Hand-over note, customer visit

I spent the day with a small firm that builds drones to order for mountain rescue posts and power-line crews. Their battery machines come home too early. They want a hydrogen fuel cell hexacopter that carries tools and supplies as a slung load. They expect to deliver about 60 a year, each to a single crew.

What they need:

- **Payload:** 8 kg on a sling. The load is a box 600 x 400 x 300 mm high, standing on the ground under the parked aircraft when it is hooked on.
- **Endurance:** 0.9 hours of hover with that load on one fill. Their filling station gives 350 bar.
- **Electrics:** 47 V nominal and 7.1 kW in loaded hover, to suit their test stand.
- **Mass:** 70 kg at most at take-off.
- **Space in use:** everything, turning parts included, inside a 4 m circle.
- **Space in the van:** 1.6 x 1.6 m on the floor and 1.1 m high, standing on its own feet. One person gets it ready without tools, and no loose pieces may get lost in the snow.
- **Loss of hydrogen supply:** at least 2 minutes of hover left with the load, to find a landing place.
- **Landing:** it must survive touching down at twice its loaded weight.
- **Weather:** outdoor air up to 35 °C, dust and light rain.
- **Safety:** leaked hydrogen must not collect anywhere. Someone working on the parked aircraft must be able to make it dead at one touch.
- **Repair:** crews are far from the factory. Propellers and fuel cell units must come off with ordinary hand tools.

Nothing has been drawn yet. Processes and suppliers are open.

# The design

## Lifting the load on 7.1 kW

I budget 47 kg empty, so 55 kg with the load. Aluminium tubes and plates may add up to 7 kg, so I size thrust and power for 62 kg.

- Thrust per rotor in hover: 62 x 9.81 / 6 = 101 N.
- A 44 inch disc (0.985 m²) then moves air at 6.5 m/s. 101 x 6.5 / 0.65 rotor efficiency = 1.0 kW at the shaft. Divided by 0.85 for motor and controller, times six, that is 7.1 kW.
- For manoeuvres the structure carries 190 N per rotor.

| Choice | Taken | Alternative | Why it loses |
|---|---|---|---|
| Propeller | 44 inch, motors 1,250 mm from the centre | 36 inch | 7.1 x 44/36 = 8.7 kW in hover |
| | | 50 inch, same 130 mm tip gap | motors at 1,400 mm; span 4.07 m, over the 4 m circle |
| Packing | arms fold down at mid-length | arms swing sideways | swung 90 degrees, opposite slanted arms still end 1.78 m apart, over the van's 1.6 m; swung further in, they meet the next folds |
| | | arms unplug | loose pieces |
| Hydrogen | two 9 litre cylinders | one of 18 litres, same diameter | about 860 mm long on a 608 mm frame |
| Supply | two 4.2 kW stacks and two battery packs | stacks alone | nothing left to land on when the gas stops |

## An arm that folds without play

The hinge pin lies 16.5 mm below the tube's axis, so thrust presses the end faces of fork and tongue together. A side arm's fold carries 190 N x 0.67 m = 127 N m. Over the 40.5 mm from pin to the top of the contact that is 3.1 kN; the 6 mm pin, in double shear, sees 56 MPa.

A hand-turned collar on an M48 x 2 thread wedges on a 1:10 taper across both halves and takes out the play. It backs off 32 mm, or 16 turns, and a riveted sleeve keeps it on its thread. The arm then hangs on its stop at 90 degrees.

The highest nominal tube stress is at the frame's face: 190 N x 0.972 m = 185 N m on a 40 x 1.5 tube (1,683 mm³) gives 110 MPa. That is well inside the yield of 7075-T6, about 500 MPa; fatigue where the clamp grips has still to be worked out. The outer tubes have 1 mm walls.

## Rotor and blades

Each motor drives its propeller directly. Hover needs 1.0 kW / 200 rad/s = 5.0 N m, at an estimated 1,900 rpm, against 6 N m continuous and 12 N m peak. At 60 rpm/V that torque takes 31 A of the 40 A allowed.

Two 6001 bearings carry the shaft. A circlip under the lower one passes the 190 N thrust into it, far below its static rating of over 2 kN.

The blades are bought carbon mouldings on 8 mm pins. With a blade's centre of mass taken at 0.25 m, 0.13 kg x 0.25 x 272² = 2.4 kN at 2,600 rpm, or 24 MPa of double shear. PTFE washers let the blades swing, and a block on the hub stops them when folded.

## Gas above, stacks below

The cylinders sink through windows in the deck, which keeps the cover's top at 960 mm. At 350 bar they hold about 0.43 kg. 0.43 x 33.3 kWh/kg x 0.45 / 7.1 kW = 0.9 h.

Valve regulators drop the gas to 0.5 bar for a manifold. All reliefs are piped out below the frame. Twenty 8 mm holes in the cover's top, backed by mesh, let leaked gas rise out. On a signal from a sensor near the front ones, the flight controller shuts the cylinders.

Each air-cooled stack sheds (1.25 - 0.65) V x 72 x 90 A = 3.9 kW. Four 92 mm fans draw an estimated 85 l/s through it, which warms that air by about 40 K.

A stack gives 68 V at rest, so a step-down converter holds it to the bus. The same fans pull outside air through fins in the converter's case. Both modules hang on rubber buffers under two rails.

## Power when the gas stops

Two 12S 5 Ah packs stand on the bus, take the peaks and absorb the rotors' braking. Alone they give 2 x 5 Ah x 3,600 / 161 A = 223 s of hover. That is 81 A each, behind 125 A fuses.

A stop button on the rear panel grounds one line, which disables all gate drivers and shuts all gas valves. It is for work on the ground.

## Legs over a box

The legs lean out 21 degrees to skids 1,060 mm apart. The cross braces' undersides are at 342 mm, 42 mm above the box. The sling hooks into four 9 mm eyes in the brace clamps.

At twice its weight each leg takes 304 N. Ignoring the braces, the moment at the socket's mouth is 304 N x 0.254 m = 77 N m. On a 25 x 1 tube (435 mm³) that is 178 MPa. Landing on two legs doubles it to 356 MPa, still inside the 500 MPa yield. The 2 mm lower plate can't be counted on for such a moment, so the cross braces must take it: 304 N x 280/398 = 214 N of pull in each. That works only when both sides touch down together.

## Pieces for 60 aircraft a year

Sawing, laser cutting and machining need no moulds at this volume. Carbon tube and plate would save mass, but the 70 kg limit leaves room for aluminium.

| Pieces | Material | Process and what it asks |
|---|---|---|
| Centre plates | 6061-T6, 2 mm | laser cut; pressed-in nuts give threads |
| Panels, shrouds, module sides, grilles | 5052-H32 | laser cut, bent where needed |
| Arm tubes, legs, skids | 7075-T6 | sawn, jig drilled; bonded and riveted, not welded |
| Braces, rails, spacers | 6061-T6 | sawn, drilled or tapped |
| Hinge halves, collars, leg sockets, motor bases, caps | 6061-T6 | turned, then milled; most fits cut in one chucking |
| Root clamps, motor mounts, skid tees, hubs, lids, end plates, control cases | 6061-T6 | milled; pocket corners rounded for the cutter |
| Shafts, blade pins | stainless 420 | turned; shafts hardened and ground |
| Controller tubs, brace and aerial clamps | PA12 | sintered powder; tunnels and sockets need no tool |
| Cover | ASA | vacuum formed; 3 degrees of draft |
| Insulators, saddles | acetal | insulators laser cut, 15 mm saddles milled |
| Collectors | copper | laser cut, gold plated |
| Seals, pads, filters | silicone, foam, rubber | cut from sheet or tube |
| Boards | FR4, six layers | etched, placed, varnished |

Stators, magnet rings, blades, fans, cell packs, cylinders, regulators, valves, batteries and avionics are bought.

## Leads through the fold

Two 10 AWG wires and a signal lead run inside each arm and cross the fold through a 20 mm bore with rounded mouths. The bore's centre is 22.5 mm above the pin, so folding draws about 22.5 x π/2 = 35 mm. Two loose coils in the inner tube supply it, and a rubber clamp keeps the pull off the solder.

## Building and mending

Landing gear comes first, then the lower plate with rails and power board. The arms are laid into half-clamps, each held by one screw. Panels drop into slots, and the deck bolts everything together. Modules, cylinders, batteries, propellers and cover follow.

A propeller comes off with four M4 screws. A module comes off with four M6 screws, a power plug, a push-in hose and the loom, which unplugs inside its control case once that is lowered by four M3 screws.

## Against the brief

| Target | Verdict |
|---|---|
| 8 kg, box 300 mm high | met; 342 mm under the braces |
| 0.9 h hover | 0.9 h by estimate if fans and rotors together keep to 7.1 kW, no margin; to be tested, and larger cylinders, with deck and cover to suit, fitted if it falls short |
| 47 V, 7.1 kW | not shown: at 62 kg the rotors alone take 7.1 kW on estimated efficiencies, and eight 30 W fans add 0.24 kW. The sum fits below about 60 kg; any mass above that must come off, by carbon tubes and plates in place of aluminium, and the power be measured |
| 70 kg at take-off | met: 55 kg budgeted, 62 kg allowed for; weigh the first one |
| 4 m circle | met, 3.62 m |
| Van space | about 1.4 x 1.4 m, 0.96 m high; met only while the blades stay folded, which needs the straps named below |
| One person, no tools, nothing loose | partly met: the arms unfold by hand with nothing loose, but 47 kg is too much for one person to lift out of the van; a ramp or trolley must be agreed with the buyer. Filling, opening the cylinders and plugging in the packs need the cover off. Plain screws would ask for a hex key and leave five pieces to lose, so four captive ones with 14 mm knobs hold the cover, and a 250 mm cord ties it to the deck |
| 2 min without hydrogen | 3.7 min from full packs by calculation; to be tested |
| Landing at twice the weight | missed when one side lands first: the leg tubes hold by calculation, but the lower plate can't be counted on. A beam from each leg socket to the opposite one must take the moment instead; it adds some mass, and has to be sized, led past the saddle and spacer screws that lie in its line, and drop-tested for the whole load on one skid |
| 35 °C, dust, light rain | heat not shown: at full load the stacks' air leaves at 35 + 40 = 75 °C. The cell maker must state the limit; if it is lower, the stacks need more air. Dust and rain to be tested |
| Leaked gas | vents and sensor provided; leak test needed. The relief pipes end 15 mm under the lower plate, beside open windows where gas can rise back in, and must be led clear of the frame |
| Dead at one touch | partly missed: rotors and gas stop, but the bus stays live until the packs' plugs under the cover are pulled. The button must also open a sealed contactor at each pack, of a kind that stays closed if a lead breaks in flight, and switch in resistors that drain the bus and the stacks. The contactors' drive and room, and the resistors' heat, have to be worked out |
| Hand-tool repair | met for propellers; modules to be tried, as the control case must hang on its leads while the loom is unplugged |

Weak spots:

- The converter's upper switches may reach about 144 °C of their 175 °C limit at full load. Measure them on the first board.
- Changing a whole arm means lifting the deck, with cylinders and batteries off.
- Only friction holds the folded blades, and those on slanted arms can swing out past the van's 1.6 m. A strap that stays tied to each arm has to be added.
- Folded side pods hang about 31 mm above the floor.

The model that follows still has the bare lower plate, the uncut bus and the short relief pipes, and no blade straps. No aircraft may be released before the changes named above for all four are in and tried.

design.py (build123d, millimetres) builds the pieces and their assembly, and ends with product, the parts list, where each made piece names the folder of its shop programs. Part 1 of 5:

FILE: design.py
"""Hydrogen fuel cell hexacopter: six folding arms, 44 inch propellers, two air-cooled stacks."""

import math
from functools import cache

from build123d import *


# ---------------------------------------------------------------- layout
ARMS = 6
ROTOR_R = 1250
ARM_Z = 780
ARM_ANGLES = [360 / ARMS * k for k in range(ARMS)]
SIDE_ARMS, DIAGONAL_ARMS = (0, 3), (1, 2, 4, 5)
CLOCKWISE, ANTICLOCKWISE = (1, 3, 5), (0, 2, 4)  # seen from above: red caps, blue caps
ROTOR_POSE = [78, 70, 88, 156, 155, 17]  # heading of each hub
BLADE_POSE = [(-20, 20), (0, 0), (0, 0), (9, -8), (6, -5), (18, -18)]  # swing of each blade from straight

CLEAR = {3: 3.4, 4: 4.5, 5: 5.5, 6: 6.6}  # clearance holes, ISO 273
PITCH = {3: 0.5, 4: 0.7, 5: 0.8, 6: 1.0}
RIVET_HOLE = 4.1
LEAD_IN = 0.5
BOND, TUBE_PLAY, ROUGH_PLAY = 0.1, 0.2, 0.4  # on diameter: between machined faces, round a drawn tube, in a tube's bore or a printed one
PRESS, DOWEL_PRESS = 0.03, 0.02
CLINCH, CLINCH_SHANK = {3: (4.2, 6.3, 1.5), 4: (5.4, 7.9, 2)}, 0.9  # self-clinching nuts: hole, body, height
SHEET, BEND_R = 2, 2
GAS_PORT, GAS_PITCH, GAS_CORE = 9.73, 0.907, 8.8  # G1/8

# ---------------------------------------------------------------- centre frame
FRAME_SIDE, FRAME_CORNER = 278, 332  # from the middle to the side faces and to the slanted ones
FRAME_END = 304
FRAME_GAP, FRAME_ROUND = 56, 12
FLOOR_Z, DECK_Z = ARM_Z - FRAME_GAP / 2, ARM_Z + FRAME_GAP / 2 + SHEET  # top faces of the two plates
BELLY_Z = FLOOR_Z - SHEET
ROOT_FACE = [FRAME_SIDE if k in SIDE_ARMS else FRAME_CORNER for k in range(ARMS)]
ROOT_LENGTH, ROOT_WIDTH, ROOT_SPLIT = 60, 62, 1
ROOT_BOLTS = [(x, y) for x in (-20, 20) for y in (-25, 25)]
ROOT_WAIST, ROOT_NOTCH, ROOT_NOTCH_ROUND = 16, 28, 8.5
ROOT_PIN, ROOT_PIN_LENGTH, ROOT_PIN_X, ROOT_PIN_HOLE = 4, 12, -10, 4.2  # it passes through the lower plate, the block and the tube's wall
ROOT_SCREW_SPOT, ROOT_SCREW_SEAT = 8, 23.5  # a screw through the middle holds each arm in its block until the deck is on
ROOT_LEADS = {1: (-7, 0), -1: (7, 0), 0: (7, 8)}  # plus, minus and signal beside that screw
PANEL_INSET, PANEL_GAP, PANEL_BEND_R = 3, 0.5, 5
TAB_WIDTH, TAB_PLAY, TAB_LEAD = 14, 0.4, 1
END_PANEL_HALF, END_TABS = 134, (-90, 90)
SIDE_TABS, SLANT_TAB = (70, 190), 55  # along the side, and from the corner along the slant
LUG_HEIGHT, LUG_HOLE_Z = 15, 8  # the end panels' upper tabs take the cover's screws
STOP_BUTTON_D = 16
COAX_Y = 48
FLOOR_WINDOWS = [((122, 103), 150, 38), ((56, 194), 76, 68)]  # in each quarter: middle, width, length
# spacers tie the deck to the lower plate, here and under the straps' ends; it then buckles at 2.4 times full thrust
SPINE_SPACERS, SPACER_D, SPACER_THREAD = [(0, y) for y in (-222, -112, 112, 250)], 8, 10
GROMMETS = {"large": (40, 32), "medium": (30, 24), "small": (12, 8)}  # hole, bore; the leads' plugs pass through the two wider ones

# ---------------------------------------------------------------- cover
COVER_WALL, COVER_SHEET, COVER_DRAFT, COVER_GAP = 2, 3, 3, 0.5
# height over the deck; distance to the side, end and slanted faces; corner radius. The rear half repeats the front
COVER_ROWS = [(-38, 280, 306, 334, 30), (46, 275.5, 301.5, 329.5, 30), (98, 273, 263, 303, 30), (116, 240, 249, 285, 30),
              (131, 168, 238, 262, 28), (148, 140, 225, 245, 24), (152, 84, 175, 179, 16)]
COVER_TOP = 150
KNOB_D, KNOB_HEIGHT, KNOB_STUD = 14, 10, 9  # captive screws, turned by hand, hold the cover
FERRULE_D, FERRULE_RIM, FERRULE_RIM_T, FERRULE_LENGTH, FERRULE_SEAT = 6.5, 10, 1.5, 2.5, 0.27  # the seat leaves room for the cover's draft
CORD_D, CORD_X, CORD_Y = 2, 45, 262  # it ties the cover to the deck
VENT_D, VENT_Y, VENT_MESH = 8, 160, (104, 44, 0.3)  # leaked hydrogen leaves here, through mesh that sheds rain
VENTS = [(x, side * VENT_Y + y) for side in (1, -1) for x in (-40, -20, 0, 20, 40) for y in (-10, 10)]

# ---------------------------------------------------------------- arms and their folds
TUBE_D, INNER_WALL, OUTER_WALL = 40, 1.5, 1
FOLD_OUT = 302  # from the frame's face to the fold
FOLD_R = [face + FOLD_OUT for face in ROOT_FACE]
FOLD_RANGE = 90  # downward
PIVOT_Z, PIVOT_D, PIVOT_LENGTH = -16.5, 6, 24
BUSH_D, BUSH_LENGTH = 8, 10
KNUCKLE_D, KNUCKLE_REACH, KNUCKLE_HEIGHT, KNUCKLE_ROUND, KNUCKLE_ROOM = 50, 7.5, 14, 5, 9
TONGUE_WIDTH, FORK_GAP, FORK_GAP_TOP, FORK_GAP_ROUND, EAR_SPOT, EAR_FACE = 12, 12.2, -6, 2.5, 8, 13
WIRE_BORE, WIRE_BORE_Z, WIRE_BORE_ROUND = 20, 6, 3
LEAD_PLACES = {1: (-3.5, 3.5), -1: (3.5, 3.5), 0: (0, 10.5)}  # plus, minus and signal in that bore, in one braided sleeve
CABLE_CLAMP_X, CABLE_CLAMP_T, CABLE_SLIT, SQUEEZE = 6, 5, 1, 0.4
SOCKET_D, SOCKET_FLOOR, SOCKET_STEP_D = 45, 20, 34
FORK_END, TONGUE_END = -84, 60
FORK_RIVET_X, TONGUE_RIVET_X = -75, 46
LOCK_THREAD, LOCK_PITCH, LOCK_FROM, LOCK_TO = 48, 2, -60, -18  # M48 x 2, greased
TAPER, FORK_CONE, TONGUE_CONE = 1 / 10, (-17, -2), (10, 21)  # the collar wedges on one taper that runs over both halves
COLLAR_D, COLLAR_FROM, COLLAR_TO, COLLAR_THREAD, COLLAR_TRAVEL = 54, -36, TONGUE_CONE[1], 15, 32
GRIP_D, GRIP_FROM, FLUTES, FLUTE_D, FLUTE_DEPTH = 58, -6, 18, 8, 1
STOP_SLEEVE_D, STOP_SLEEVE_LENGTH = 50, COLLAR_FROM - COLLAR_TRAVEL - FORK_END
SEAL_X, SEAL_BORE, SEAL_CORD, SEAL_GROOVE = 14, 49, 1.5, 2  # greased, and squeezed by 13 per cent in the last turns
INNER_TUBE_LENGTH = ROOT_LENGTH + FOLD_OUT - SOCKET_FLOOR

# ---------------------------------------------------------------- drive pod, from the motor's axis and the tube's
MOUNT_IN, MOUNT_OUT, MOUNT_D, MOUNT_TOP = 60, 48, 46, 27
BLOCK_HALF, FLANGE_WIDTH, FLANGE_T, FLANGE_ROUND = 32, 80, 6, 8
KEEL_WIDTH, KEEL_Z, KEEL_BLEND, MOUNT_SLIT = 26, -37, 8.5, 2
PINCH_X, PINCH_Z, PINCH_SEAT, PINCH_SPOT = (-18, 18), -29, 9, 9.5
MOUNT_RIVET_X = -47
MOTOR_SCREWS = [(x, y) for x in (-22, 22) for y in (-32, 32)]
PILOT_D, PILOT_HEIGHT, PILOT_RECESS = 34, 2, 2.5
MOTOR_D, BASE_T = 118, 6
POST_HOLE_D, POST_HOLE_R, POST_HOLES = 9, 21.5, 6
BASE_WINDOW_R, BASE_WINDOW_WIDTH, BASE_WINDOW_ARC, BASE_WINDOWS = 44, 18, 24, (0, 90, 270)
LEAD_WINDOW, LEAD_WINDOW_X, LEAD_WINDOW_ROUND, LEAD_GROOVE_DEPTH = (17, 18), -44.5, 6.5, 3
STATOR_D, STATOR_BORE, STATOR_Z, STATOR_STACK, STATOR_TEETH, STATOR_SEAT = 110, 56, 38, 20, 36, 62
BEARING_BORE, BEARING_D, BEARING_WIDTH, BEARING_Z, BEARING_STEP = 12, 28, 8, (29, 54), 25  # 6001
BEARING_PRESS = 0.02
BEARING_TOP = BEARING_Z[1] + BEARING_WIDTH
BEARING_SPACER_D, BEARING_SPACER_COLLAR = 16, 3  # between the inner rings
YOKE_Z, YOKE_WALL, MAGNETS, MAGNET_T = 34, 1.5, 42, 2
CAP_D, CAP_SKIRT_Z, CAP_Z, CAP_RIM_Z, CAP_TOP, CAP_FLAT_R = 122, 57, 63, 67, 72, 30
CAP_WINDOWS, CAP_WINDOW_R, CAP_SPOKE, CAP_WINDOW_ROUND = 6, (25, 51), 10, 5
SHAFT_END, SHAFT_SEAT, SHAFT_HEAD, SHAFT_HEAD_T = 26, 14, 20, 3
CLIP_GROOVE, CLIP_SLOT, CLIP_T = 11.5, 1.1, 1  # DIN 471
LENS_LENGTH, LENS_ROUND, LENS_SPIGOT, LENS_BORE, LENS_WALL, LED_T = 14, 5, 10, 32, 3, 8

ESC_LENGTH, ESC_WIDTH, ESC_ROUND, ESC_WALL = 112, 56, 6, 2
ESC_X = -MOUNT_IN - 3 - ESC_LENGTH / 2
ESC_FOOT_Z, ESC_LID_Z, ESC_LID_T, ESC_TOP, ESC_FOOT_WIDTH = 8, 39, 2.5, 48, 42
GASKET_T, GASKET_ROOM, GASKET_WIDTH = 2, 1.4, 3
ESC_RIM_Z = ESC_LID_Z - GASKET_ROOM
ESC_SCREWS = [(x, y) for x in (-48, 48) for y in (-20, 20)]
ESC_POST_D, ESC_PILOT, ESC_PILOT_DEPTH, ESC_ROOM_Z = 6.5, 2.3, 11, 12
FINS, FIN_PITCH, FIN_T = 14, 6.5, 1.5
ESC_BOARD, BOARD_T, BOARD_HOLE, BOARD_ROUND = (106, 50), 1.6, 3.2, 3
LID_ROOM, JOINT_POCKET_D, JOINT_POCKET_DEPTH = 3, 9, 1  # over the board, and further over the wires' soldered ends
ESC_BOARD_Z = ESC_LID_Z - LID_ROOM - BOARD_T
BRIDGE_X, GAP_PAD, GAP_PAD_T, GAP_PAD_ROOM = 14, (36, 45), 1.5, 1.2  # behind the half bridges; squeezed by a fifth
BOARD_PROPS, BOARD_PROP_D = [(BRIDGE_X, y) for y in (-7.5, 7.5)], 4  # they take the pad's push
HOOP_X, HOOP_WIDTH, HOOP_T, HOOP_BRIDGE = -37, 9, 0.6, 17.5  # the hose clip that holds it on the tube
HOOP_TUNNEL, HOOP_TUNNEL_WALL = (10, 1.8), 1.2
WIRE_HOLE_X, WIRE_HOLE_D, SPOUT_BORE, SPOUT_Z = -18, 24, 20, 14  # from the controller's middle; the tub's spout lines the hole
ESC_POLES, ESC_SIGNAL, ESC_LAMP = {1: (-14, -5), -1: (-14, 5)}, (-22.5, -4), (-22.5, 5.5)  # where the leads end
PHASE_PADS, POLE_HOLE, PHASE_HOLE = [(BRIDGE_X, y) for y in (-15, 0, 15)], 4.4, 3
PHASE_Y, PHASE_Z, GLAND_WINDOW, GLAND_T = (-6, 0, 6), 27, (21, 8), 5

# ---------------------------------------------------------------- propeller
BLADE_PIVOT_R, BLADE_RANGE = 40, 90
HUB_WIDTH, HUB_T, HUB_STRAP_T, HUB_GAP = 32, 6, 4, 0.1
HUB_SCREWS = [(x, y) for x in (-14, 14) for y in (-9, 9)]
BLADE_ROOT_T, BLADE_ROOT_REACH, BLADE_WASHER_T, BLADE_WASHER_D, BLADE_HOLE = 9, 20, 1, 30, 8.2
HUB_HEIGHT = HUB_T + BLADE_ROOT_T + 2 * BLADE_WASHER_T
BLADE_Z = CAP_TOP + HUB_T + BLADE_WASHER_T + BLADE_ROOT_T / 2
PIN_D, PIN_HEAD, PIN_HEAD_T, PIN_THREAD, PIN_THREAD_LENGTH = 8, 13, 2, 6, 11
# from the pivot; y of the leading and the trailing edge; z of the leading edge; fall to the trailing edge; thickness
BLADE_ROWS = [(8, 14, -14, 0, 0, 8), (28, 14.5, -14.5, 0.5, 1, 8.5), (45, 19, -27, 5, 11, 10.5), (62, 25, -44, 9, 22, 11), (85, 30, -64, 11, 36, 11),
              (120, 31, -65, 11, 32, 10.5), (170, 30, -60, 10, 25, 9.5), (260, 27, -51, 9, 17, 8), (360, 23, -41, 8, 11, 6.5),
              (450, 19, -32, 7, 7.5, 5), (500, 14, -27, 5, 5.5, 3.5), (520, 5, -27, -1, 4, 2.5)]
BLADE_CAMBER, BLADE_EDGE, BLADE_ROOT_ROUND = 0.05, 1, 5

# ---------------------------------------------------------------- landing gear
LEG_D, LEG_WALL, LEG_LEAN, LEG_Y = 25, 1, 21, 140
SKID_X, SKID_LENGTH, SLEEVE_D, SLEEVE_LENGTH = 530, 822, 44, 245  # sleeves of firm EVA foam
SKID_Z, SLEEVE_WALL = SLEEVE_D / 2, (SLEEVE_D - LEG_D) / 2
LEG_RUN = (BELLY_Z - SKID_Z) / math.cos(math.radians(LEG_LEAN))  # from the skid's axis to the lower plate
LEG_TOP_X = SKID_X - LEG_RUN * math.sin(math.radians(LEG_LEAN))
FITTING_D = 33
LEG_HEAD_D, LEG_HEAD, LEG_CONE, LEG_FLOOR, LEG_SOCKET, LEG_RIVET, LEG_DRAIN = 52, 20, 34, 22, 70, 56, 16
LEG_SCREWS = [(x, y) for x in (-13, 13) for y in (-13, 13)]
TEE_D, TEE_LENGTH, TEE_HEIGHT, TEE_FLOOR, TEE_RIVET_Z = 36, 44, 56, 18.5, 42
TEE_RISE = 3  # of its round over the skid's axis, so that the sleeves give 7 before it meets the ground
LEG_LENGTH = LEG_RUN - LEG_FLOOR - TEE_FLOOR
BRACE_D, BRACE_WALL, BRACE_Z = 20, 1.5, 352
BRACE_X = SKID_X - (BRACE_Z - SKID_Z) * math.tan(math.radians(LEG_LEAN))
NODE_LENGTH, NODE_SOCKET_D, NODE_FLOOR, NODE_REACH, NODE_RIVET = 48, 27, 22, 54, 42
NODE_LUG, NODE_LUG_X, NODE_SLIT = 14, 20, 2
EYE_T, EYE_D, EYE_AT = 6, 9, 21  # for the payload's sling, in the web between the two sockets
AERIAL_X, AERIAL_Y, AERIAL_BOSS_D, AERIAL_BOSS_HEIGHT, AERIAL_BAND, AERIAL_FEED = 364, -34, 16, 30, 16, 6
INSERT_D, INSERT_LENGTH = 7, 10  # M6
BAND_WIDTH, BAND_WALL, BAND_LUG, BAND_SCREW_Z, BAND_SLIT = 10, 2.5, 12, -27, 2

# ---------------------------------------------------------------- fuel cell module, from the middle of its fan face
MODULE_X, MODULE_Y, MODULE_Z = 122, -140, 588
MODULE_WIDTH, MODULE_HEIGHT, SIDE_T = 190, 204, 1.5
FAN, FAN_DEPTH, FAN_SCREW_PITCH, FAN_BORE, FAN_HUB, FAN_BOSS, FAN_BLADES = 92, 38, 82.5, 88, 42, 24, 7
FANS = [(x, z) for z in (47.5, -47.5) for x in (-46.5, 46.5)]
FAN_SCREWS = [(x * FAN_SCREW_PITCH / 2, y * FAN_SCREW_PITCH / 2) for x in (-1, 1) for y in (-1, 1)]
FAN_OPENING, GUARD_WIRE, GUARD_RINGS = 84, 1.6, (19, 27, 35, 43)
FAN_LEAD_HOLE, FAN_LEAD_X = 7, (-22, 22, -71, 71)  # the fans' plugs pass through
STACK_Y = 179
END_PLATE = (MODULE_WIDTH - 2 * SIDE_T, 134, 10)
STACK_HALF = MODULE_HEIGHT / 2 - SHEET
RIB_POCKET, RIB_PITCH, RIB_COUNT, RIB_DEPTH, RIB_ROUND = (30, 26), (33, 29), (4, 3), 7, 4.5
TIE_RODS, TIE_ROD_LENGTH = [(x, y) for x in (-70, 0, 70) for y in (-50, 50)], 215
DISC_D, DISC_BORE, DISC_T, DISCS, DISC_FITTED = 15, 5.2, 0.7, 4, 0.8  # 1.1 high when free; they keep 4 kN on the cells as the gaskets settle
STACK_SCATTER = 1.5  # either way, in the stack's height; the sides and the grille have slots for it
PORTS, PORT_BORE = [(-78, -25), (78, 25)], 8  # hydrogen in, purge out
PORT_SEAL, PORT_SEAL_HOLE = (10, 4), 18.2  # squeezed by a quarter, and backed by its hole
LAP_SCREWS, LAP, LAP_NOTCH = [(-35, -61), (35, -61)], 12, 18
EDGE_SCREWS, GRILLE_SCREWS = (-38, 38), (-35, 35)
CELL, CELLS, AIR_SLOT = (180, 90), 72, (136, 1)
INSULATOR_T, COLLECTOR_T = 2, 1
STACK_PINS, STACK_PIN_D, STACK_PIN_LENGTH, STACK_PIN_DEPTH, STACK_PIN_SEAT = [(-78, 0), (78, 0)], 6, 14, 5, 6.5
PACK_HALF = STACK_HALF - END_PLATE[2] - INSULATOR_T - COLLECTOR_T
COLLECTOR_TAB, INSULATOR_TAB, COLLECTOR_TAB_X = (20, 48), (28, 28), 42
RING_HOLE, RING_WIDTH, RING_T, RING_REACH, RING_BARREL, RING_BARREL_LENGTH, RING_BORE = 6.4, 11, 2, 20.5, 6.8, 9, 4.8  # ring terminal 10 mm2, M6
AIR_SEAL_WIDTH, AIR_SEAL_T = 20, 5  # squeezed by a third between the cells and the module's side
SHROUD_REAR = STACK_Y - END_PLATE[1] / 2 + LAP
FILTER_T, GRILLE_Y, GRILLE_T = 14, STACK_Y + END_PLATE[1] / 2, 1
GRILLE_SLOT, GRILLE_PITCH, GRILLE_COUNT = (80, 8), (88, 11), (2, 16)
EAR_REACH, DAMPER_X, DAMPER_D, DAMPER_HEIGHT = 120, 108, 20, 20
RAIL_Y, RAIL_LENGTH, RAIL_WIDTH, RAIL_HEIGHT, RAIL_WALL = 90, 490, 20, 40, 1.5
RAIL_SLEEVE_D, RAIL_SLEEVE_WALL, RAIL_SLEEVE_LENGTH = 10, 1.5, RAIL_HEIGHT - RAIL_WALL
RAIL_BOLTS = [side * MODULE_X + x for side in (-1, 1) for x in (-DAMPER_X, DAMPER_X)]
SOCKET_Y, SOCKET_CUT, SOCKET_SCREWS, POLE_PITCH = 86, (13, 27), (-19, 19), 13  # panel socket with 8 mm contacts
LOOM_X, LOOM_Y = -40, 76
CASE, CASE_WALL, CASE_ROUND, CASE_FLOOR, CASE_BOSS_HEIGHT = (124, 116, 22), 2, 5, 2, 3.5
CASE_Y, CASE_FRONT = 88, -46  # the middle of its board, and its front face from there
CASE_REAR, CASE_MOUTH = CASE_FRONT + CASE[1], (CASE[0] - 2 * CASE_WALL, CASE[2] - CASE_FLOOR)  # cooling air enters at the open rear
CASE_SCREWS, CASE_POST_D, CASE_SPOT, CASE_SPOT_DEPTH = [(x, y) for x in (-57, 57) for y in (-36, 16)], 10, 6.5, 2
STACK_BOARD, STACK_BOARD_SCREWS, CASE_BOSS_D = (102, 84), [(-41, -34), (41, -34), (-46, 34), (46, 34), (1.5, -12), (-22, 34)], 7
POWER_WAY, SIGNAL_WAY = (27, -18), (-27, -18)  # where the leads come down into the case and its air goes up to the fans, from the board's middle
STACK_TERMINALS = {("in", 1): (6, 6), ("in", -1): (-6, 6), ("out", 1): (-6, -6), ("out", -1): (6, -6)}  # about the power way
FAN_SOCKETS, VALVE_SOCKETS, THERMISTOR_SOCKET = [(x, -8) for x in (-4, 4, -12, 12)], [(-8, 8), (0, 8)], (8, 8)  # round the loom's, under the signal way
CONVERTER_PAD, CONVERTER_PAD_AT, CONVERTER_PAD_HOLE = (68, 44), (17.5, 20), 8  # under the switches, drivers, chokes and shunts
CONVERTER_PAD_T, CONVERTER_PAD_ROOM = 1, 0.8  # squeezed by a fifth
BED_FROM, BED_TO = -2, 44  # the case's floor rises to that pad, and spreads the heat along the fins behind it
CONVERTER_FINS, CONVERTER_FIN_PITCH, CONVERTER_FIN_T, CONVERTER_FIN_LENGTH, CONVERTER_FIN_HEIGHT = 80, 1.5, 0.3, 20, 19.5
CASE_FILTER_T, CASE_FILTER_SQUEEZE = 5, 1

# ---------------------------------------------------------------- gas and electrics under the cover
TANK_D, TANK_STRAIGHT, TANK_DOME, TANK_NECK, TANK_WALL = 180, 330, 62, 14, 6
TANK_X, TANK_Y, TANK_Z = 92, 10, 864
WINDOW_HALF, WINDOW_DOME = 75, 54
TRIM_LENGTH, TRIM_NOSE, TRIM_LIP, TRIM_REACH = 40, 4, 2, 8
SADDLE_Y, SADDLE_T, SADDLE_HALF, SADDLE_TOP, SADDLE_SCREW_X, SADDLE_PILOT = 140, 15, 76, -60, 66, 3.4
TUNNEL, TUNNEL_X = (48, 16), 32
LINER_T, LINER_ROOM = 3, 2  # stuck on the cylinder and squeezed by a third; it gives as the filled cylinder swells
STRAP_WIDTH, STRAP_T, STRAP_END, STRAP_SCREW_X, BUCKLE = 25, 1.5, 200, 193, (44, 32, 10)
REGULATOR_D, REGULATOR_LENGTH, REGULATOR_OUTLET_Z, REGULATOR_VENT_Z = 38, 40, 27, 10
REGULATOR_Y = TANK_Y - TANK_STRAIGHT / 2 - TANK_DOME - TANK_NECK
MANIFOLD, MANIFOLD_Y, MANIFOLD_SCREWS = (80, 32, 20), REGULATOR_Y - REGULATOR_OUTLET_Z, [(-34, -11), (34, 11)]
MANIFOLD_OUTLETS = (-22, 22, 0)  # to the two stacks, and for the relief valve
VENT_LINES, VENT_END_Z = [(side * TANK_X, REGULATOR_Y - REGULATOR_VENT_Z) for side in (1, -1)], BELLY_Z - 15  # every relief blows off under the aircraft
FITTING_HOLE, FITTING_HEIGHT = 18, 19
BAY_X, BAY_Y = 235, 120  # batteries lie in the rear bays, avionics in the front ones
BATTERY, PAD_T = (60, 160, 60), 2
BELT_Y, BELT_WIDTH, BELT_T, BELT_SLOT = (-38, 38), 20, 1.2, (3, 22)
BATTERY_SOCKET, BATTERY_LEAD_Z = (224, 224), 50
PILOT_TRAY, PILOT_DAMPERS, PILOT_DAMPER = (62, 136), [(x, y) for x in (-20, 20) for y in (-58, 58)], 15
AUTOPILOT, RADIO, RADIO_SCREWS = (50, 92, 26), (56, 100, 24), (-57, 57)
AVIONICS_LEAD = (215, -212)
POWER_BOARD, POWER_BOARD_T, POWER_SCREWS, STANDOFF = (116, 164), 2, [(x, y) for x in (-52, 52) for y in (-76, 76)], 8
POWER_TOP = FLOOR_Z + STANDOFF + POWER_BOARD_T
PLUG, BIG_PLUG = (34, 22, 10), (36, 26, 11)  # XT90, and the plug with 8 mm contacts; mated
PLUG_PINS, BIG_PLUG_PINS = (21, 10.9, 3.8), (23, POLE_PITCH, 5)  # behind the middle, pitch, hole
# the plugs on the power board: x, y, heading
DRIVE_PLUGS = [(65, 0, 0), (24, 90, 90), (-24, 90, 90), (-65, 0, 180), (-24, -90, -90), (24, -90, -90)]
STACK_PLUGS = [(65, -43, 0), (-65, -43, 180)]
BATTERY_PLUGS = [(65, 43, 0), (-65, 43, 180)]
DRIVE_SIGNALS = [(54, 21, 0), (41.5, 78, 90), (-41.5, 78, 90), (-54, 21, 180), (-41.5, -78, -90), (41.5, -78, -90)]
STACK_SIGNALS = [(54, -20.5, 0), (-54, -20.5, 180)]
STOP_SIGNAL, PILOT_SIGNAL, VALVE_SIGNALS = (0, 76), (0, -76), [(43, -66), (51, -66)]

# ---------------------------------------------------------------- bought units
VALVE_D, VALVE_COIL, VALVE_PORT_Z, VALVE_PORT = 20, (24, 18, 46), 12, 19
REGULATOR_OUTLET, REGULATOR_COIL, REGULATOR_GAUGE, TANK_THREAD = 25, 52, 48, 18  # from its axis; M18 x 1.5
PANEL_PLUG = (11, 26, 22)
SOCKET_FLANGE, SOCKET_DEPTH = (17, 46, 2.5), 10
DAMPER_THREAD_DEPTH, WASHER_T = 8, 1.6
RIVET_GRIPS = {"Short rivet": 4, "Rivet": 5, "Long rivet": 6.5}
BUTTON_DEPTH, BUTTON_NUT = 26, 3
PRESSURE_SENSOR_HEIGHT, LEAK_SENSOR, SENSOR_POST, SENSOR_STUD = 30, (24, 20, 12), 100, 8

POWER_WIRE, MAIN_WIRE, PHASE_WIRE, SIGNAL_LEAD, THIN_LEAD, COAX, HOSE = 5.5, 6.5, 4.3, 4, 2, 1.8, 6  # 10, 8 and 12 AWG; sheathed leads; RG178

LOW = (Align.CENTER, Align.CENTER, Align.MIN)
HIGH = (Align.CENTER, Align.CENTER, Align.MAX)
UP, DOWN = (0, 0, 1), (0, 0, -1)


# ================================================================ outlines that several pieces share
def polar(radius, angle, across=0):
    c, s = math.cos(math.radians(angle)), math.sin(math.radians(angle))
    return radius * c - across * s, radius * s + across * c


def fourfold(x, y):
    return [(x, y), (-x, y), (-x, -y), (x, -y)]


def octagon(side, end, corner):
    """Corners of the frame's plan; the slanted faces are square to the diagonal arms."""
    c, s = polar(1, ARM_ANGLES[1])
    x, y = (corner - s * end) / c, (corner - c * side) / s
    return [(side, y), (x, end), (-x, end), (-side, y), (-side, -y), (-x, -end), (x, -end), (side, -y)]


def half_section(profile, axis="Z"):
    """The section of a turned piece from its (radius, place along the axis) corners."""
    with BuildSketch(Plane.XZ if axis == "Z" else Plane.XY) as section:
        with BuildLine():
            Polyline(*[(r, at) if axis == "Z" else (at, r) for r, at in profile], close=True)
        make_face()
    return section.sketch


def bent_section(plane, line, thickness, radii):
    """The section of a bent sheet about its middle line; radii are the bends' inside ones."""
    points = [Vector(*p) for p in line]
    ways = [(b - a).normalized() for a, b in zip(points, points[1:])]
    lefts = [Vector(-w.Y, w.X) for w in ways]
    with BuildSketch(plane) as section:
        with BuildLine():
            ends = []
            for side in (thickness / 2, -thickness / 2):
                start = at = points[0] + lefts[0] * side
                for k, inside in enumerate(radii):
                    turn = math.atan2(ways[k].cross(ways[k + 1]).Z, ways[k].dot(ways[k + 1]))
                    back = (inside + thickness / 2) * math.tan(abs(turn) / 2)
                    a, b = points[k + 1] - ways[k] * back + lefts[k] * side, points[k + 1] + ways[k + 1] * back + lefts[k + 1] * side
                    Line(at, a)
                    TangentArc(a, at := b, tangent=ways[k])
                Line(at, end := points[-1] + lefts[-1] * side)
                ends.append((start, end))
            for a, b in zip(*ends):
                Line(a, b)
        make_face()
    return section.sketch


def blended(rows, count, passes=3, cut=0.25):
    """Rows at even steps along the given ones, with their creases rounded."""
    for _ in range(passes):
        inner = [tuple(u + (v - u) * f for u, v in zip(a, b)) for a, b in zip(rows, rows[1:]) for f in (cut, 1 - cut)]
        rows, cut = [rows[0], *inner, rows[-1]], 0.25
    steps = [math.dist(a, b) for a, b in zip(rows, rows[1:])]
    out = []
    for i in range(count):
        run, k = i * sum(steps) / (count - 1), 0
        while k < len(steps) - 1 and run > steps[k]:
            run, k = run - steps[k], k + 1
        out.append(tuple(u + (v - u) * run / steps[k] for u, v in zip(rows[k], rows[k + 1])))
    return out


def facing(point, way):
    """A place whose z points along way."""
    return Location(Plane(point, z_dir=way))


def ring(bore, outside, height):
    with BuildPart() as part:
        Cylinder(outside / 2, height, align=LOW)
        Hole(bore / 2)
    return part.part


def nut_holes(seats):
    """The holes of clinch nuts; a seat is (where the screw enters the sheet, the way that face looks, thread)."""
    with BuildPart() as holes:
        for at, way, size in seats:
            with Locations(facing(at, way)):
                Cylinder(CLINCH[size][0] / 2, SHEET, align=HIGH)
    return holes.part


def tube(outside, wall, length, holes=()):
    """A tube along x from 0; holes are (x, way, diameter) through one wall."""
    with BuildPart() as part:
        with BuildSketch(Plane.YZ):
            Circle(outside / 2)
            Circle(outside / 2 - wall, mode=Mode.SUBTRACT)
        extrude(amount=length)
        for x, way, diameter in holes:
            with Locations(facing((x, 0, 0), way)):
                Cylinder(diameter / 2, outside, align=LOW, mode=Mode.SUBTRACT)
    return part.part


# ================================================================ centre frame
ROOT_HOLES = [polar(face - ROOT_LENGTH / 2 + x, angle, y) for face, angle in zip(ROOT_FACE, ARM_ANGLES) for x, y in ROOT_BOLTS]
ROOT_SCREW_HOLES, ROOT_PIN_HOLES = ([polar(face - ROOT_LENGTH / 2 + x, angle) for face, angle in zip(ROOT_FACE, ARM_ANGLES)] for x in (0, ROOT_PIN_X))
LEG_HOLES = [(x + u, y + v) for x, y in fourfold(LEG_TOP_X, LEG_Y) for u, v in LEG_SCREWS]
RAIL_HOLES = [(x, y) for y in (-RAIL_Y, RAIL_Y) for x in RAIL_BOLTS]
SADDLE_HOLES = [(x + u, y) for x, y in fourfold(TANK_X, SADDLE_Y) for u in (-SADDLE_SCREW_X, SADDLE_SCREW_X)]
POWER_GROMMETS = [(side * MODULE_X, MODULE_Y + SOCKET_Y) for side in (1, -1)]
FLOOR_GROMMETS = [(x, MANIFOLD_Y) for x in MANIFOLD_OUTLETS] + VENT_LINES
DECK_GROMMETS, DECK_SOCKETS = ([(side * x, y) for side in (1, -1)] for x, y in (AVIONICS_LEAD, BATTERY_SOCKET))
STRAP_HOLES = fourfold(STRAP_SCREW_X, SADDLE_Y)
SPACER_HOLES = SPINE_SPACERS + STRAP_HOLES
BELT_SLOTS = [(side * BAY_X + x, BAY_Y + y) for side in (1, -1) for x in (-(BATTERY[0] + BELT_SLOT[0]) / 2, (BATTERY[0] + BELT_SLOT[0]) / 2) for y in BELT_Y]
PILOT_HOLES = [(BAY_X + x, y - BAY_Y) for x, y in PILOT_DAMPERS]
RADIO_HOLES = [(-BAY_X, y - BAY_Y) for y in RADIO_SCREWS]
MANIFOLD_HOLES = [(x, MANIFOLD_Y + y) for x, y in MANIFOLD_SCREWS]
FLOOR_NUTS = [((x, y, SHEET), UP, 4) for x, y in ROOT_SCREW_HOLES]
DECK_NUTS = [((x, y, SHEET), UP, 4) for x, y in PILOT_HOLES + RADIO_HOLES + MANIFOLD_HOLES]
DECK_NUTS += [((x + u, y, SHEET), UP, 3) for x, y in DECK_SOCKETS for u in SOCKET_SCREWS]

PANEL_MIDDLE = PANEL_INSET + SHEET / 2
PANEL_CORNER = octagon(FRAME_SIDE - PANEL_MIDDLE, FRAME_END - PANEL_MIDDLE, FRAME_CORNER - PANEL_MIDDLE)[0]
SLANT = ARM_ANGLES[1] + 90  # heading of a slanted face
SLANT_TAB_AT = tuple(a + b for a, b in zip(PANEL_CORNER, polar(SLANT_TAB, SLANT)))
SIDE_PANEL_LINE = [(PANEL_CORNER[0], ROOT_WIDTH / 2 + PANEL_GAP), PANEL_CORNER, polar(FRAME_CORNER - PANEL_MIDDLE, ARM_ANGLES[1], -ROOT_WIDTH / 2 - PANEL_GAP)]
SIDE_TAB_PLACES = [Location((PANEL_CORNER[0], y), 90) for y in SIDE_TABS] + [Location(SLANT_TAB_AT, SLANT)]
SIDE_PANEL_TURNS = [Rot(0, 0, 0), Rot(0, 180, 0), Rot(0, 0, 180), Rot(180, 0, 0)]


def plate_outline():
    """What both centre plates have: the octagon, the root bolts and the slots for the panels' tabs."""
    with BuildSketch() as plate:
        Polygon(*octagon(FRAME_SIDE, FRAME_END, FRAME_CORNER), align=None)
        fillet(plate.vertices(), FRAME_ROUND)
        with Locations(*ROOT_HOLES):
            Circle(CLEAR[5] / 2, mode=Mode.SUBTRACT)
        slots = [Location((x, side * (FRAME_END - PANEL_MIDDLE))) for x in END_TABS for side in (1, -1)]
        slots += [Location((sx * PANEL_CORNER[0], sy * y), 90) for y in SIDE_TABS for sx, sy in fourfold(1, 1)]
        slots += [Location((sx * SLANT_TAB_AT[0], sy * SLANT_TAB_AT[1]), sx * sy * SLANT) for sx, sy in fourfold(1, 1)]
        with Locations(*slots):
            Rectangle(TAB_WIDTH + TAB_PLAY, SHEET + TAB_PLAY, mode=Mode.SUBTRACT)
    return plate.sketch


@cache
def make_lower_plate():
    with BuildPart() as plate:
        extrude(plate_outline(), SHEET)
        with BuildSketch():
            for middle, width, length in FLOOR_WINDOWS:
                with Locations(*fourfold(*middle)):
                    RectangleRounded(width, length, FRAME_ROUND)
        extrude(amount=SHEET, mode=Mode.SUBTRACT)
        for holes, diameter in ((LEG_HOLES + SADDLE_HOLES + SPACER_HOLES, CLEAR[4]), (RAIL_HOLES, CLEAR[6]), (POWER_SCREWS, CLEAR[3]), (ROOT_PIN_HOLES, ROOT_PIN_HOLE),
                                (POWER_GROMMETS, GROMMETS["large"][0]), (FLOOR_GROMMETS, GROMMETS["small"][0])):
            with Locations(*holes):
                Hole(diameter / 2)
        add(nut_holes(FLOOR_NUTS), mode=Mode.SUBTRACT)
    return plate.part


@cache
def make_upper_plate():
    with BuildPart() as plate:
        extrude(plate_outline(), SHEET)
        with BuildSketch():  # the cylinders sink through these
            with Locations((-TANK_X, TANK_Y), (TANK_X, TANK_Y)):
                RectangleRounded(2 * WINDOW_HALF, TANK_STRAIGHT + 2 * WINDOW_DOME, WINDOW_DOME)
            with Locations(*BELT_SLOTS):
                RectangleRounded(*BELT_SLOT, 0.5)
            with Locations(*DECK_SOCKETS):
                Rectangle(*SOCKET_CUT, rotation=90)
            with Locations(*fourfold(END_TABS[1], FRAME_END - PANEL_MIDDLE - SHEET)):  # the lugs' nuts pass through here
                Rectangle(CLINCH[4][1] + 2 * TAB_PLAY, CLINCH[4][2] + 2 * TAB_PLAY)
            with Locations((0, MANIFOLD_Y)):  # and the fittings under the manifold here
                SlotCenterToCenter(2 * max(MANIFOLD_OUTLETS), FITTING_HOLE)
        extrude(amount=SHEET, mode=Mode.SUBTRACT)
        for holes, diameter in ((DECK_GROMMETS, GROMMETS["medium"][0]), (VENT_LINES, GROMMETS["small"][0]), (SPACER_HOLES, CLEAR[4]), ([(CORD_X, CORD_Y)], CLEAR[3])):
            with Locations(*holes):
                Hole(diameter / 2)
        add(nut_holes(DECK_NUTS), mode=Mode.SUBTRACT)
    return plate.part


def tab_pair(extra=0):
    """A tab at each edge of a panel, chamfered to find its slot."""
    with BuildSketch() as tabs:
        Rectangle(TAB_WIDTH, FRAME_GAP + 2 * SHEET + extra)
        chamfer(tabs.vertices(), TAB_LEAD)
    return tabs.sketch


@cache
def make_side_panel():
    with BuildPart() as panel:
        extrude(bent_section(Plane.XY, SIDE_PANEL_LINE, SHEET, [PANEL_BEND_R]), FRAME_GAP / 2, both=True)
        with BuildSketch(*[Plane(place * Rot(90, 0, 0)) for place in SIDE_TAB_PLACES]):
            add(tab_pair())
        extrude(amount=SHEET / 2, both=True)
        with Locations(facing((FRAME_SIDE, COAX_Y, 0), (1, 0, 0))):
            Hole(GROMMETS["small"][0] / 2, 2 * PANEL_MIDDLE)
    return panel.part


LUG_NUTS = [((x, FRAME_GAP / 2 + SHEET + LUG_HOLE_Z, SHEET), UP, 4) for x in END_TABS]


def end_panel(button):
    with BuildPart() as panel:
        with BuildSketch():
            Rectangle(2 * END_PANEL_HALF, FRAME_GAP)
            with Locations(*[(x, LUG_HEIGHT / 2) for x in END_TABS]):
                add(tab_pair(LUG_HEIGHT))
            if button:
                Circle((STOP_BUTTON_D + TAB_PLAY) / 2, mode=Mode.SUBTRACT)
        extrude(amount=SHEET)
        add(nut_holes(LUG_NUTS), mode=Mode.SUBTRACT)
    return panel.part


@cache
def make_front_panel():
    return end_panel(button=False)


@cache
def make_rear_panel():
    return end_panel(button=True)


@cache
def make_root_clamp():
    """One half of an arm's root block; the tube's axis is x."""
    with BuildPart() as clamp:
        with BuildSketch(Plane.XY.offset(ROOT_SPLIT / 2)):
            Rectangle(ROOT_LENGTH, ROOT_WIDTH)
            with GridLocations(0, ROOT_WAIST + ROOT_WIDTH, 1, 2):
                RectangleRounded(ROOT_NOTCH, ROOT_WIDTH, ROOT_NOTCH_ROUND, mode=Mode.SUBTRACT)
        extrude(amount=(FRAME_GAP - ROOT_SPLIT) / 2)
        Cylinder(TUBE_D / 2, ROOT_LENGTH, rotation=(0, 90, 0), mode=Mode.SUBTRACT)
        chamfer(clamp.edges().filter_by(GeomType.CIRCLE).group_by(Axis.X)[-1], LEAD_IN)  # where the tube leaves
        with Locations(*ROOT_BOLTS):
            Hole(CLEAR[5] / 2)
        with Locations((ROOT_PIN_X, 0)):
            Hole((ROOT_PIN - DOWEL_PRESS) / 2)
        with Locations((0, 0, FRAME_GAP / 2)):
            CounterBoreHole(CLEAR[4] / 2, ROOT_SCREW_SPOT / 2, FRAME_GAP / 2 - ROOT_SCREW_SEAT)
    return clamp.part


SPACER_TAPS = [((0, 0, 0), (-1, 0, 0)), ((FRAME_GAP, 0, 0), (1, 0, 0))]


@cache
def make_frame_spacer():
    with BuildPart() as spacer:
        with BuildSketch(Plane.YZ):
            Circle(SPACER_D / 2)
        extrude(amount=FRAME_GAP)
        with Locations(*[facing(*tap) for tap in SPACER_TAPS]):
            Hole(4 / 2, SPACER_THREAD)
    return spacer.part


@cache
def cover_body(wall=0):
    """The untrimmed cover's outside, or with a wall the room in it."""
    rows = blended(COVER_ROWS, 35, cut=0.12)
    with BuildPart() as body:
        for k, (z, *faces, radius) in enumerate(rows):
            low, high = rows[max(k - 1, 0)], rows[min(k + 1, len(rows) - 1)]
            slopes = [math.atan2(high[0] - low[0], a - b) for a, b in zip(low[1:4], high[1:4])]
            with BuildSketch(Plane.XY.offset(z - wall)) as section:
                Polygon(*octagon(*[face - wall * math.tan(slope / 2) for face, slope in zip(faces, slopes)]), align=None)
                fillet(section.vertices(), radius - wall)
        loft()
        split(bisect_by=Plane.XY.offset(COVER_TOP - wall), keep=Keep.BOTTOM)
    return body.part


COVER_LEAN = math.tan(math.radians(COVER_DRAFT))
COVER_SCREWS = [((x, side * (FRAME_END - LUG_HOLE_Z * COVER_LEAN), LUG_HOLE_Z), (0, side, 0)) for side in (-1, 1) for x in END_TABS]


@cache
def make_cover():
    with BuildPart() as cover:
        add(cover_body())
        add(cover_body(COVER_WALL), mode=Mode.SUBTRACT)
        split(bisect_by=Plane.XY.offset(COVER_GAP))
        with Locations(*[(x, y, COVER_TOP) for x, y in VENTS]):
            Hole(VENT_D / 2, 2 * COVER_WALL)
        with Locations(*[facing(Vector(at) + Vector(way), way) for at, way in COVER_SCREWS]):
            Hole((FERRULE_D + BOND) / 2, 3 * COVER_WALL)
        with Locations(facing((CORD_X, FRAME_END + 1, LUG_HOLE_Z), (0, 1, 0))):
            Hole(CLEAR[3] / 2, 3 * COVER_WALL)
    return cover.part


# ================================================================ arms
BOTH_SIDES = ((0, 1, 0), (0, -1, 0))
INNER_TUBE_HOLES = [(ROOT_LENGTH / 2 + ROOT_PIN_X, DOWN, RIVET_HOLE)] + [(ROOT_LENGTH / 2, way, CLEAR[4]) for way in (UP, DOWN)]
INNER_TUBE_HOLES += [(ROOT_LENGTH + FOLD_OUT + FORK_RIVET_X, way, RIVET_HOLE) for way in BOTH_SIDES]


def outer_tube_length(arm):
    return ROTOR_R + MOUNT_OUT - FOLD_R[arm] - SOCKET_FLOOR


def outer_tube_holes(arm):
    motor = outer_tube_length(arm) - MOUNT_OUT
    return [(TONGUE_RIVET_X - SOCKET_FLOOR, way, RIVET_HOLE) for way in BOTH_SIDES] + [
        (motor + MOUNT_RIVET_X, (0, 1, 0), RIVET_HOLE), (motor + ESC_X + WIRE_HOLE_X, (0, 0, 1), WIRE_HOLE_D)]


@cache
def make_inner_tube():
    return tube(TUBE_D, INNER_WALL, INNER_TUBE_LENGTH, INNER_TUBE_HOLES)


@cache
def make_long_outer_tube():
    return tube(TUBE_D, OUTER_WALL, outer_tube_length(SIDE_ARMS[0]), outer_tube_holes(SIDE_ARMS[0]))


@cache
def make_short_outer_tube():
    return tube(TUBE_D, OUTER_WALL, outer_tube_length(DIAGONAL_ARMS[0]), outer_tube_holes(DIAGONAL_ARMS[0]))


SOCKET_R, SOCKET_BORE_R, LOCK_R = SOCKET_D / 2, (TUBE_D + TUBE_PLAY) / 2, LOCK_THREAD / 2
KNUCKLE_R, TAIL_R, STEP_R = KNUCKLE_D / 2, SOCKET_R - ROUGH_PLAY / 2, SOCKET_STEP_D / 2


def cone(x):
    """(radius, x) on the lock's taper."""
    return KNUCKLE_R + (x - FORK_CONE[1]) * TAPER / 2, x


FORK_PROFILE = [(0, KNUCKLE_REACH), (KNUCKLE_R, KNUCKLE_REACH), *map(cone, FORK_CONE[::-1]), (LOCK_R, LOCK_TO), (LOCK_R, LOCK_FROM), (TAIL_R, LOCK_FROM - 1.5),
                (TAIL_R, FORK_END + 1), (TAIL_R - 1, FORK_END), (SOCKET_BORE_R + LEAD_IN, FORK_END), (SOCKET_BORE_R, FORK_END + LEAD_IN),
                (SOCKET_BORE_R, -SOCKET_FLOOR), (STEP_R, -SOCKET_FLOOR), (STEP_R, -KNUCKLE_ROOM - 3), (0, -KNUCKLE_ROOM - 3)]
SEAL_SIDES = (SEAL_X - SEAL_GROOVE / 2, SEAL_X + SEAL_GROOVE / 2)
TONGUE_PROFILE = [(0, -KNUCKLE_REACH), (KNUCKLE_R - 1, -KNUCKLE_REACH), (KNUCKLE_R - 1, 0), (KNUCKLE_R, 1), (KNUCKLE_R, TONGUE_CONE[0] - 1), cone(TONGUE_CONE[0]),
                  cone(SEAL_SIDES[0]), *[(SEAL_BORE / 2, x) for x in SEAL_SIDES], cone(SEAL_SIDES[1]), cone(TONGUE_CONE[1]),
                  (SOCKET_R, TONGUE_CONE[1] + 6), (SOCKET_R, TONGUE_END - 1), (SOCKET_R - 1, TONGUE_END),
                  (SOCKET_BORE_R + LEAD_IN, TONGUE_END), (SOCKET_BORE_R, TONGUE_END - LEAD_IN), (SOCKET_BORE_R, SOCKET_FLOOR),
                  (STEP_R, SOCKET_FLOOR), (STEP_R, KNUCKLE_ROOM + 3), (0, KNUCKLE_ROOM + 3)]
COLLAR_THREAD_END = COLLAR_FROM + COLLAR_THREAD

COLLAR_PROFILE = [(LOCK_R, COLLAR_FROM), (COLLAR_D / 2 - 1, COLLAR_FROM), (COLLAR_D / 2, COLLAR_FROM + 1), (COLLAR_D / 2, GRIP_FROM - 4), (GRIP_D / 2, GRIP_FROM),
                  (GRIP_D / 2, COLLAR_TO - 1), (GRIP_D / 2 - 1, COLLAR_TO), (cone(COLLAR_TO)[0] + LEAD_IN, COLLAR_TO), cone(COLLAR_TO - 1), cone(LOCK_TO),
                  (cone(LOCK_TO)[0], COLLAR_THREAD_END), (LOCK_R, COLLAR_THREAD_END)]
FORK_FLOOR = KNUCKLE_R + PIVOT_Z  # from the fold's plane; it stops the folded arm


def knuckle_waste(side):
    """All that is cut away beyond the fold's plane on that side, as seen along the pin."""
    with BuildSketch(Plane.XZ) as waste:
        with Locations((side * KNUCKLE_ROOM / 2, 0)):
            Rectangle(KNUCKLE_ROOM, COLLAR_D)
        with Locations((0, PIVOT_Z)):
            RectangleRounded(2 * KNUCKLE_REACH, KNUCKLE_HEIGHT, KNUCKLE_ROUND, mode=Mode.SUBTRACT)
    return waste.sketch


def wire_bore_mouth(half):
    """The edge that the leads bend over as the arm folds."""
    return half.edges().filter_by(GeomType.CIRCLE).filter_by(lambda edge: abs(edge.radius - WIRE_BORE / 2) < 0.01 and abs(edge.arc_center.X) < 0.01)


@cache
def make_hinge_fork():
    with BuildPart() as fork:
        revolve(half_section(FORK_PROFILE, "X"), Axis.X)
        extrude(knuckle_waste(1), COLLAR_D, both=True, mode=Mode.SUBTRACT)
        with Locations(facing((0, 0, WIRE_BORE_Z), (1, 0, 0))):
            Hole(WIRE_BORE / 2)
        fillet(wire_bore_mouth(fork), WIRE_BORE_ROUND)
        with BuildSketch(Plane.YZ.offset(-FORK_FLOOR)):
            with Locations((0, FORK_GAP_TOP)):
                RectangleRounded(FORK_GAP, KNUCKLE_R, FORK_GAP_ROUND, align=(Align.CENTER, Align.MAX))
        extrude(amount=2 * KNUCKLE_ROOM, mode=Mode.SUBTRACT)
        with Locations(*[facing((0, way[1] * EAR_FACE, PIVOT_Z), way) for way in BOTH_SIDES]):
            Cylinder(EAR_SPOT / 2, SOCKET_R, align=LOW, mode=Mode.SUBTRACT)
        with Locations(facing((0, 0, PIVOT_Z), (0, 1, 0))):
            Hole((PIVOT_D - DOWEL_PRESS) / 2)
        with Locations(facing((FORK_RIVET_X, 0, 0), (0, 1, 0))):
            Hole(RIVET_HOLE / 2)
    return fork.part


@cache
def make_hinge_tongue():
    with BuildPart() as tongue:
        revolve(half_section(TONGUE_PROFILE, "X"), Axis.X)
        extrude(knuckle_waste(-1), COLLAR_D, both=True, mode=Mode.SUBTRACT)
        with Locations(facing((0, 0, WIRE_BORE_Z), (1, 0, 0))):
            Hole(WIRE_BORE / 2)
        fillet(wire_bore_mouth(tongue), WIRE_BORE_ROUND)
        for side in (1, -1):  # room for the fork's ears
            with BuildSketch(Plane.XZ.offset(side * TONGUE_WIDTH / 2)):
                with Locations((0, PIVOT_Z - KNUCKLE_ROOM)):
                    SlotCenterToCenter(2 * KNUCKLE_ROOM, 2 * KNUCKLE_ROOM, rotation=90)
            extrude(amount=side * COLLAR_D, mode=Mode.SUBTRACT)
        with Locations(facing((0, 0, PIVOT_Z), (0, 1, 0))):
            Hole(BUSH_D / 2)
        with Locations(facing((TONGUE_RIVET_X, 0, 0), (0, 1, 0))):
            Hole(RIVET_HOLE / 2)
    return tongue.part


@cache
def make_cable_clamp():
    """Pushed into the tongue's bore, it closes on the arm's leads, so that folding draws on their slack and not on their solder."""
    with BuildPart() as clamp:
        with BuildSketch():
            with Locations((0, WIRE_BORE_Z)):
                Circle(WIRE_BORE / 2 + SQUEEZE)
            for pole, (y, z) in LEAD_PLACES.items():  # each lead is laid in through a slit
                with Locations(Location((y, z), math.degrees(math.atan2(z - WIRE_BORE_Z, y)))):
                    Circle(((POWER_WIRE if pole else SIGNAL_LEAD) - SQUEEZE) / 2, mode=Mode.SUBTRACT)
                    Rectangle(WIRE_BORE, CABLE_SLIT, align=(Align.MIN, Align.CENTER), mode=Mode.SUBTRACT)
        extrude(amount=CABLE_CLAMP_T)
    return clamp.part


STOP_SLEEVE_WALL = (STOP_SLEEVE_D - SOCKET_D) / 2
STOP_SLEEVE_HOLES = [(FORK_RIVET_X - FORK_END, way, RIVET_HOLE) for way in BOTH_SIDES]


@cache
def make_stop_sleeve():
    """It keeps the unscrewed collar on its thread."""
    return tube(STOP_SLEEVE_D, STOP_SLEEVE_WALL, STOP_SLEEVE_LENGTH, STOP_SLEEVE_HOLES)


FLUTE_R = (GRIP_D + FLUTE_D) / 2 - FLUTE_DEPTH


@cache
def make_lock_collar():
    with BuildPart() as collar:
        revolve(half_section(COLLAR_PROFILE, "X"), Axis.X)
        with BuildSketch(Plane.YZ):  # flutes for the hand
            with PolarLocations(FLUTE_R, FLUTES):
                Circle(FLUTE_D / 2)
        extrude(amount=COLLAR_TO, both=True, mode=Mode.SUBTRACT)
    return collar.part


# ================================================================ drive pod
MOUNT_BORE = TUBE_D + TUBE_PLAY / 2  # the pinch screws close it


@cache
def make_motor_mount():
    with BuildPart() as mount:
        with BuildSketch(Plane.YZ) as keel:
            Circle(MOUNT_D / 2)
            Rectangle(KEEL_WIDTH, -KEEL_Z, align=(Align.CENTER, Align.MAX))
            fillet(keel.vertices().filter_by(lambda v: KEEL_Z + 1 < v.Y < -1), KEEL_BLEND)
            Rectangle(MOUNT_D, MOUNT_TOP, align=(Align.CENTER, Align.MIN))
        extrude(amount=BLOCK_HALF, both=True)
        with Locations(((MOUNT_OUT - MOUNT_IN) / 2, 0)):
            Cylinder(MOUNT_D / 2, MOUNT_IN + MOUNT_OUT, rotation=(0, 90, 0))
        with BuildSketch(Plane.XY.offset(MOUNT_TOP)):
            RectangleRounded(2 * BLOCK_HALF, FLANGE_WIDTH, FLANGE_ROUND)
        extrude(amount=-FLANGE_T)
        Cylinder(MOUNT_BORE / 2, 2 * MOUNT_IN, rotation=(0, 90, 0), mode=Mode.SUBTRACT)
        chamfer([e for e in mount.edges().filter_by(GeomType.CIRCLE) if abs(e.arc_center.X) > MOUNT_OUT - 0.1], LEAD_IN)
        with Locations((0, 0, MOUNT_TOP)):
            Hole((PILOT_D + BOND) / 2, PILOT_RECESS)
        with Locations(*MOTOR_SCREWS):
            Hole(CLEAR[4] / 2)
        Box(2 * MOUNT_IN, MOUNT_SLIT, -KEEL_Z, align=HIGH, mode=Mode.SUBTRACT)
        for diameter, start in ((PINCH_SPOT, PINCH_SEAT), (CLEAR[5], 0), (5, -MOUNT_D)):
            with Locations(*[facing((x, start, PINCH_Z), (0, 1, 0)) for x in PINCH_X]):
                Cylinder(diameter / 2, 2 * MOUNT_D, align=LOW, mode=Mode.SUBTRACT)
        with Locations(facing((MOUNT_RIVET_X, 0, 0), (0, 1, 0))):
            Cylinder(RIVET_HOLE / 2, MOUNT_D, align=LOW, mode=Mode.SUBTRACT)
    return mount.part


BASE_FOOT, BASE_TOP, SEAT_R, POST_R = MOUNT_TOP - PILOT_HEIGHT, MOUNT_TOP + BASE_T, (BEARING_D - BEARING_PRESS) / 2, (STATOR_BORE - BOND / 2) / 2
BASE_PROFILE = [(SEAT_R + LEAD_IN, BASE_FOOT), (PILOT_D / 2 - LEAD_IN, BASE_FOOT), (PILOT_D / 2, BASE_FOOT + LEAD_IN), (PILOT_D / 2, MOUNT_TOP),
                (MOTOR_D / 2 - 2, MOUNT_TOP), (MOTOR_D / 2, MOUNT_TOP + 2), (MOTOR_D / 2, BASE_TOP), (STATOR_SEAT / 2, BASE_TOP), (STATOR_SEAT / 2, STATOR_Z),
                (POST_R, STATOR_Z), (POST_R, BEARING_TOP - 1), (POST_R - 1, BEARING_TOP), (SEAT_R + LEAD_IN, BEARING_TOP), (SEAT_R, BEARING_TOP - LEAD_IN),
                (SEAT_R, BEARING_Z[1]), (BEARING_STEP / 2, BEARING_Z[1]), (BEARING_STEP / 2, BEARING_Z[0] + BEARING_WIDTH), (SEAT_R, BEARING_Z[0] + BEARING_WIDTH),
                (SEAT_R, BASE_FOOT + LEAD_IN)]


@cache
def make_motor_base():
    with BuildPart() as base:
        revolve(half_section(BASE_PROFILE), Axis.Z)
        with PolarLocations(POST_HOLE_R, POST_HOLES):  # they lighten the post
            Hole(POST_HOLE_D / 2)
        with Locations(*MOTOR_SCREWS):
            Hole(4 / 2)
        with Locations((LEAD_WINDOW_X, 0, MOUNT_TOP)):  # the phase wires come in here, under a roof that keeps them off the bell
            Box(MOTOR_D / 2, LEAD_WINDOW[1], LEAD_GROOVE_DEPTH, align=(Align.MAX, Align.CENTER, Align.MIN), mode=Mode.SUBTRACT)
        with BuildSketch(Plane.XY.offset(MOUNT_TOP)):
            with Locations((LEAD_WINDOW_X, 0)):
                RectangleRounded(*LEAD_WINDOW, LEAD_WINDOW_ROUND)
            for angle in BASE_WINDOWS:  # cooling air
                SlotArc(CenterArc((0, 0), BASE_WINDOW_R, angle - BASE_WINDOW_ARC / 2, BASE_WINDOW_ARC, mode=Mode.PRIVATE), BASE_WINDOW_WIDTH)
        extrude(amount=BASE_T, mode=Mode.SUBTRACT)
    return base.part


CAP_BORE_R = (MOTOR_D + BOND) / 2
CAP_PROFILE = [(SHAFT_SEAT / 2, CAP_Z), (CAP_BORE_R, CAP_Z), (CAP_BORE_R, CAP_SKIRT_Z + LEAD_IN), (CAP_BORE_R + LEAD_IN, CAP_SKIRT_Z), (CAP_D / 2, CAP_SKIRT_Z),
               (CAP_D / 2, CAP_RIM_Z - 1), (CAP_D / 2 - 1, CAP_RIM_Z), (CAP_FLAT_R, CAP_TOP), (SHAFT_SEAT / 2 + LEAD_IN, CAP_TOP), (SHAFT_SEAT / 2, CAP_TOP - LEAD_IN)]


@cache
def make_rotor_cap():
    with BuildPart() as cap:
        revolve(half_section(CAP_PROFILE), Axis.Z)
        with BuildSketch(Plane.XY.offset(CAP_Z)) as windows:
            Circle(CAP_WINDOW_R[1])
            Circle(CAP_WINDOW_R[0], mode=Mode.SUBTRACT)
            with PolarLocations(CAP_D / 4, CAP_WINDOWS):
                Rectangle(CAP_D / 2, CAP_SPOKE, mode=Mode.SUBTRACT)
            fillet(windows.vertices(), CAP_WINDOW_ROUND)
        extrude(amount=CAP_TOP - CAP_Z, mode=Mode.SUBTRACT)
        with Locations(*HUB_SCREWS):
            Hole(4 / 2)
    return cap.part


JOURNAL_R, SHAFT_SEAT_R, SHAFT_TOP = BEARING_BORE / 2, (SHAFT_SEAT + PRESS) / 2, CAP_TOP + SHAFT_HEAD_T
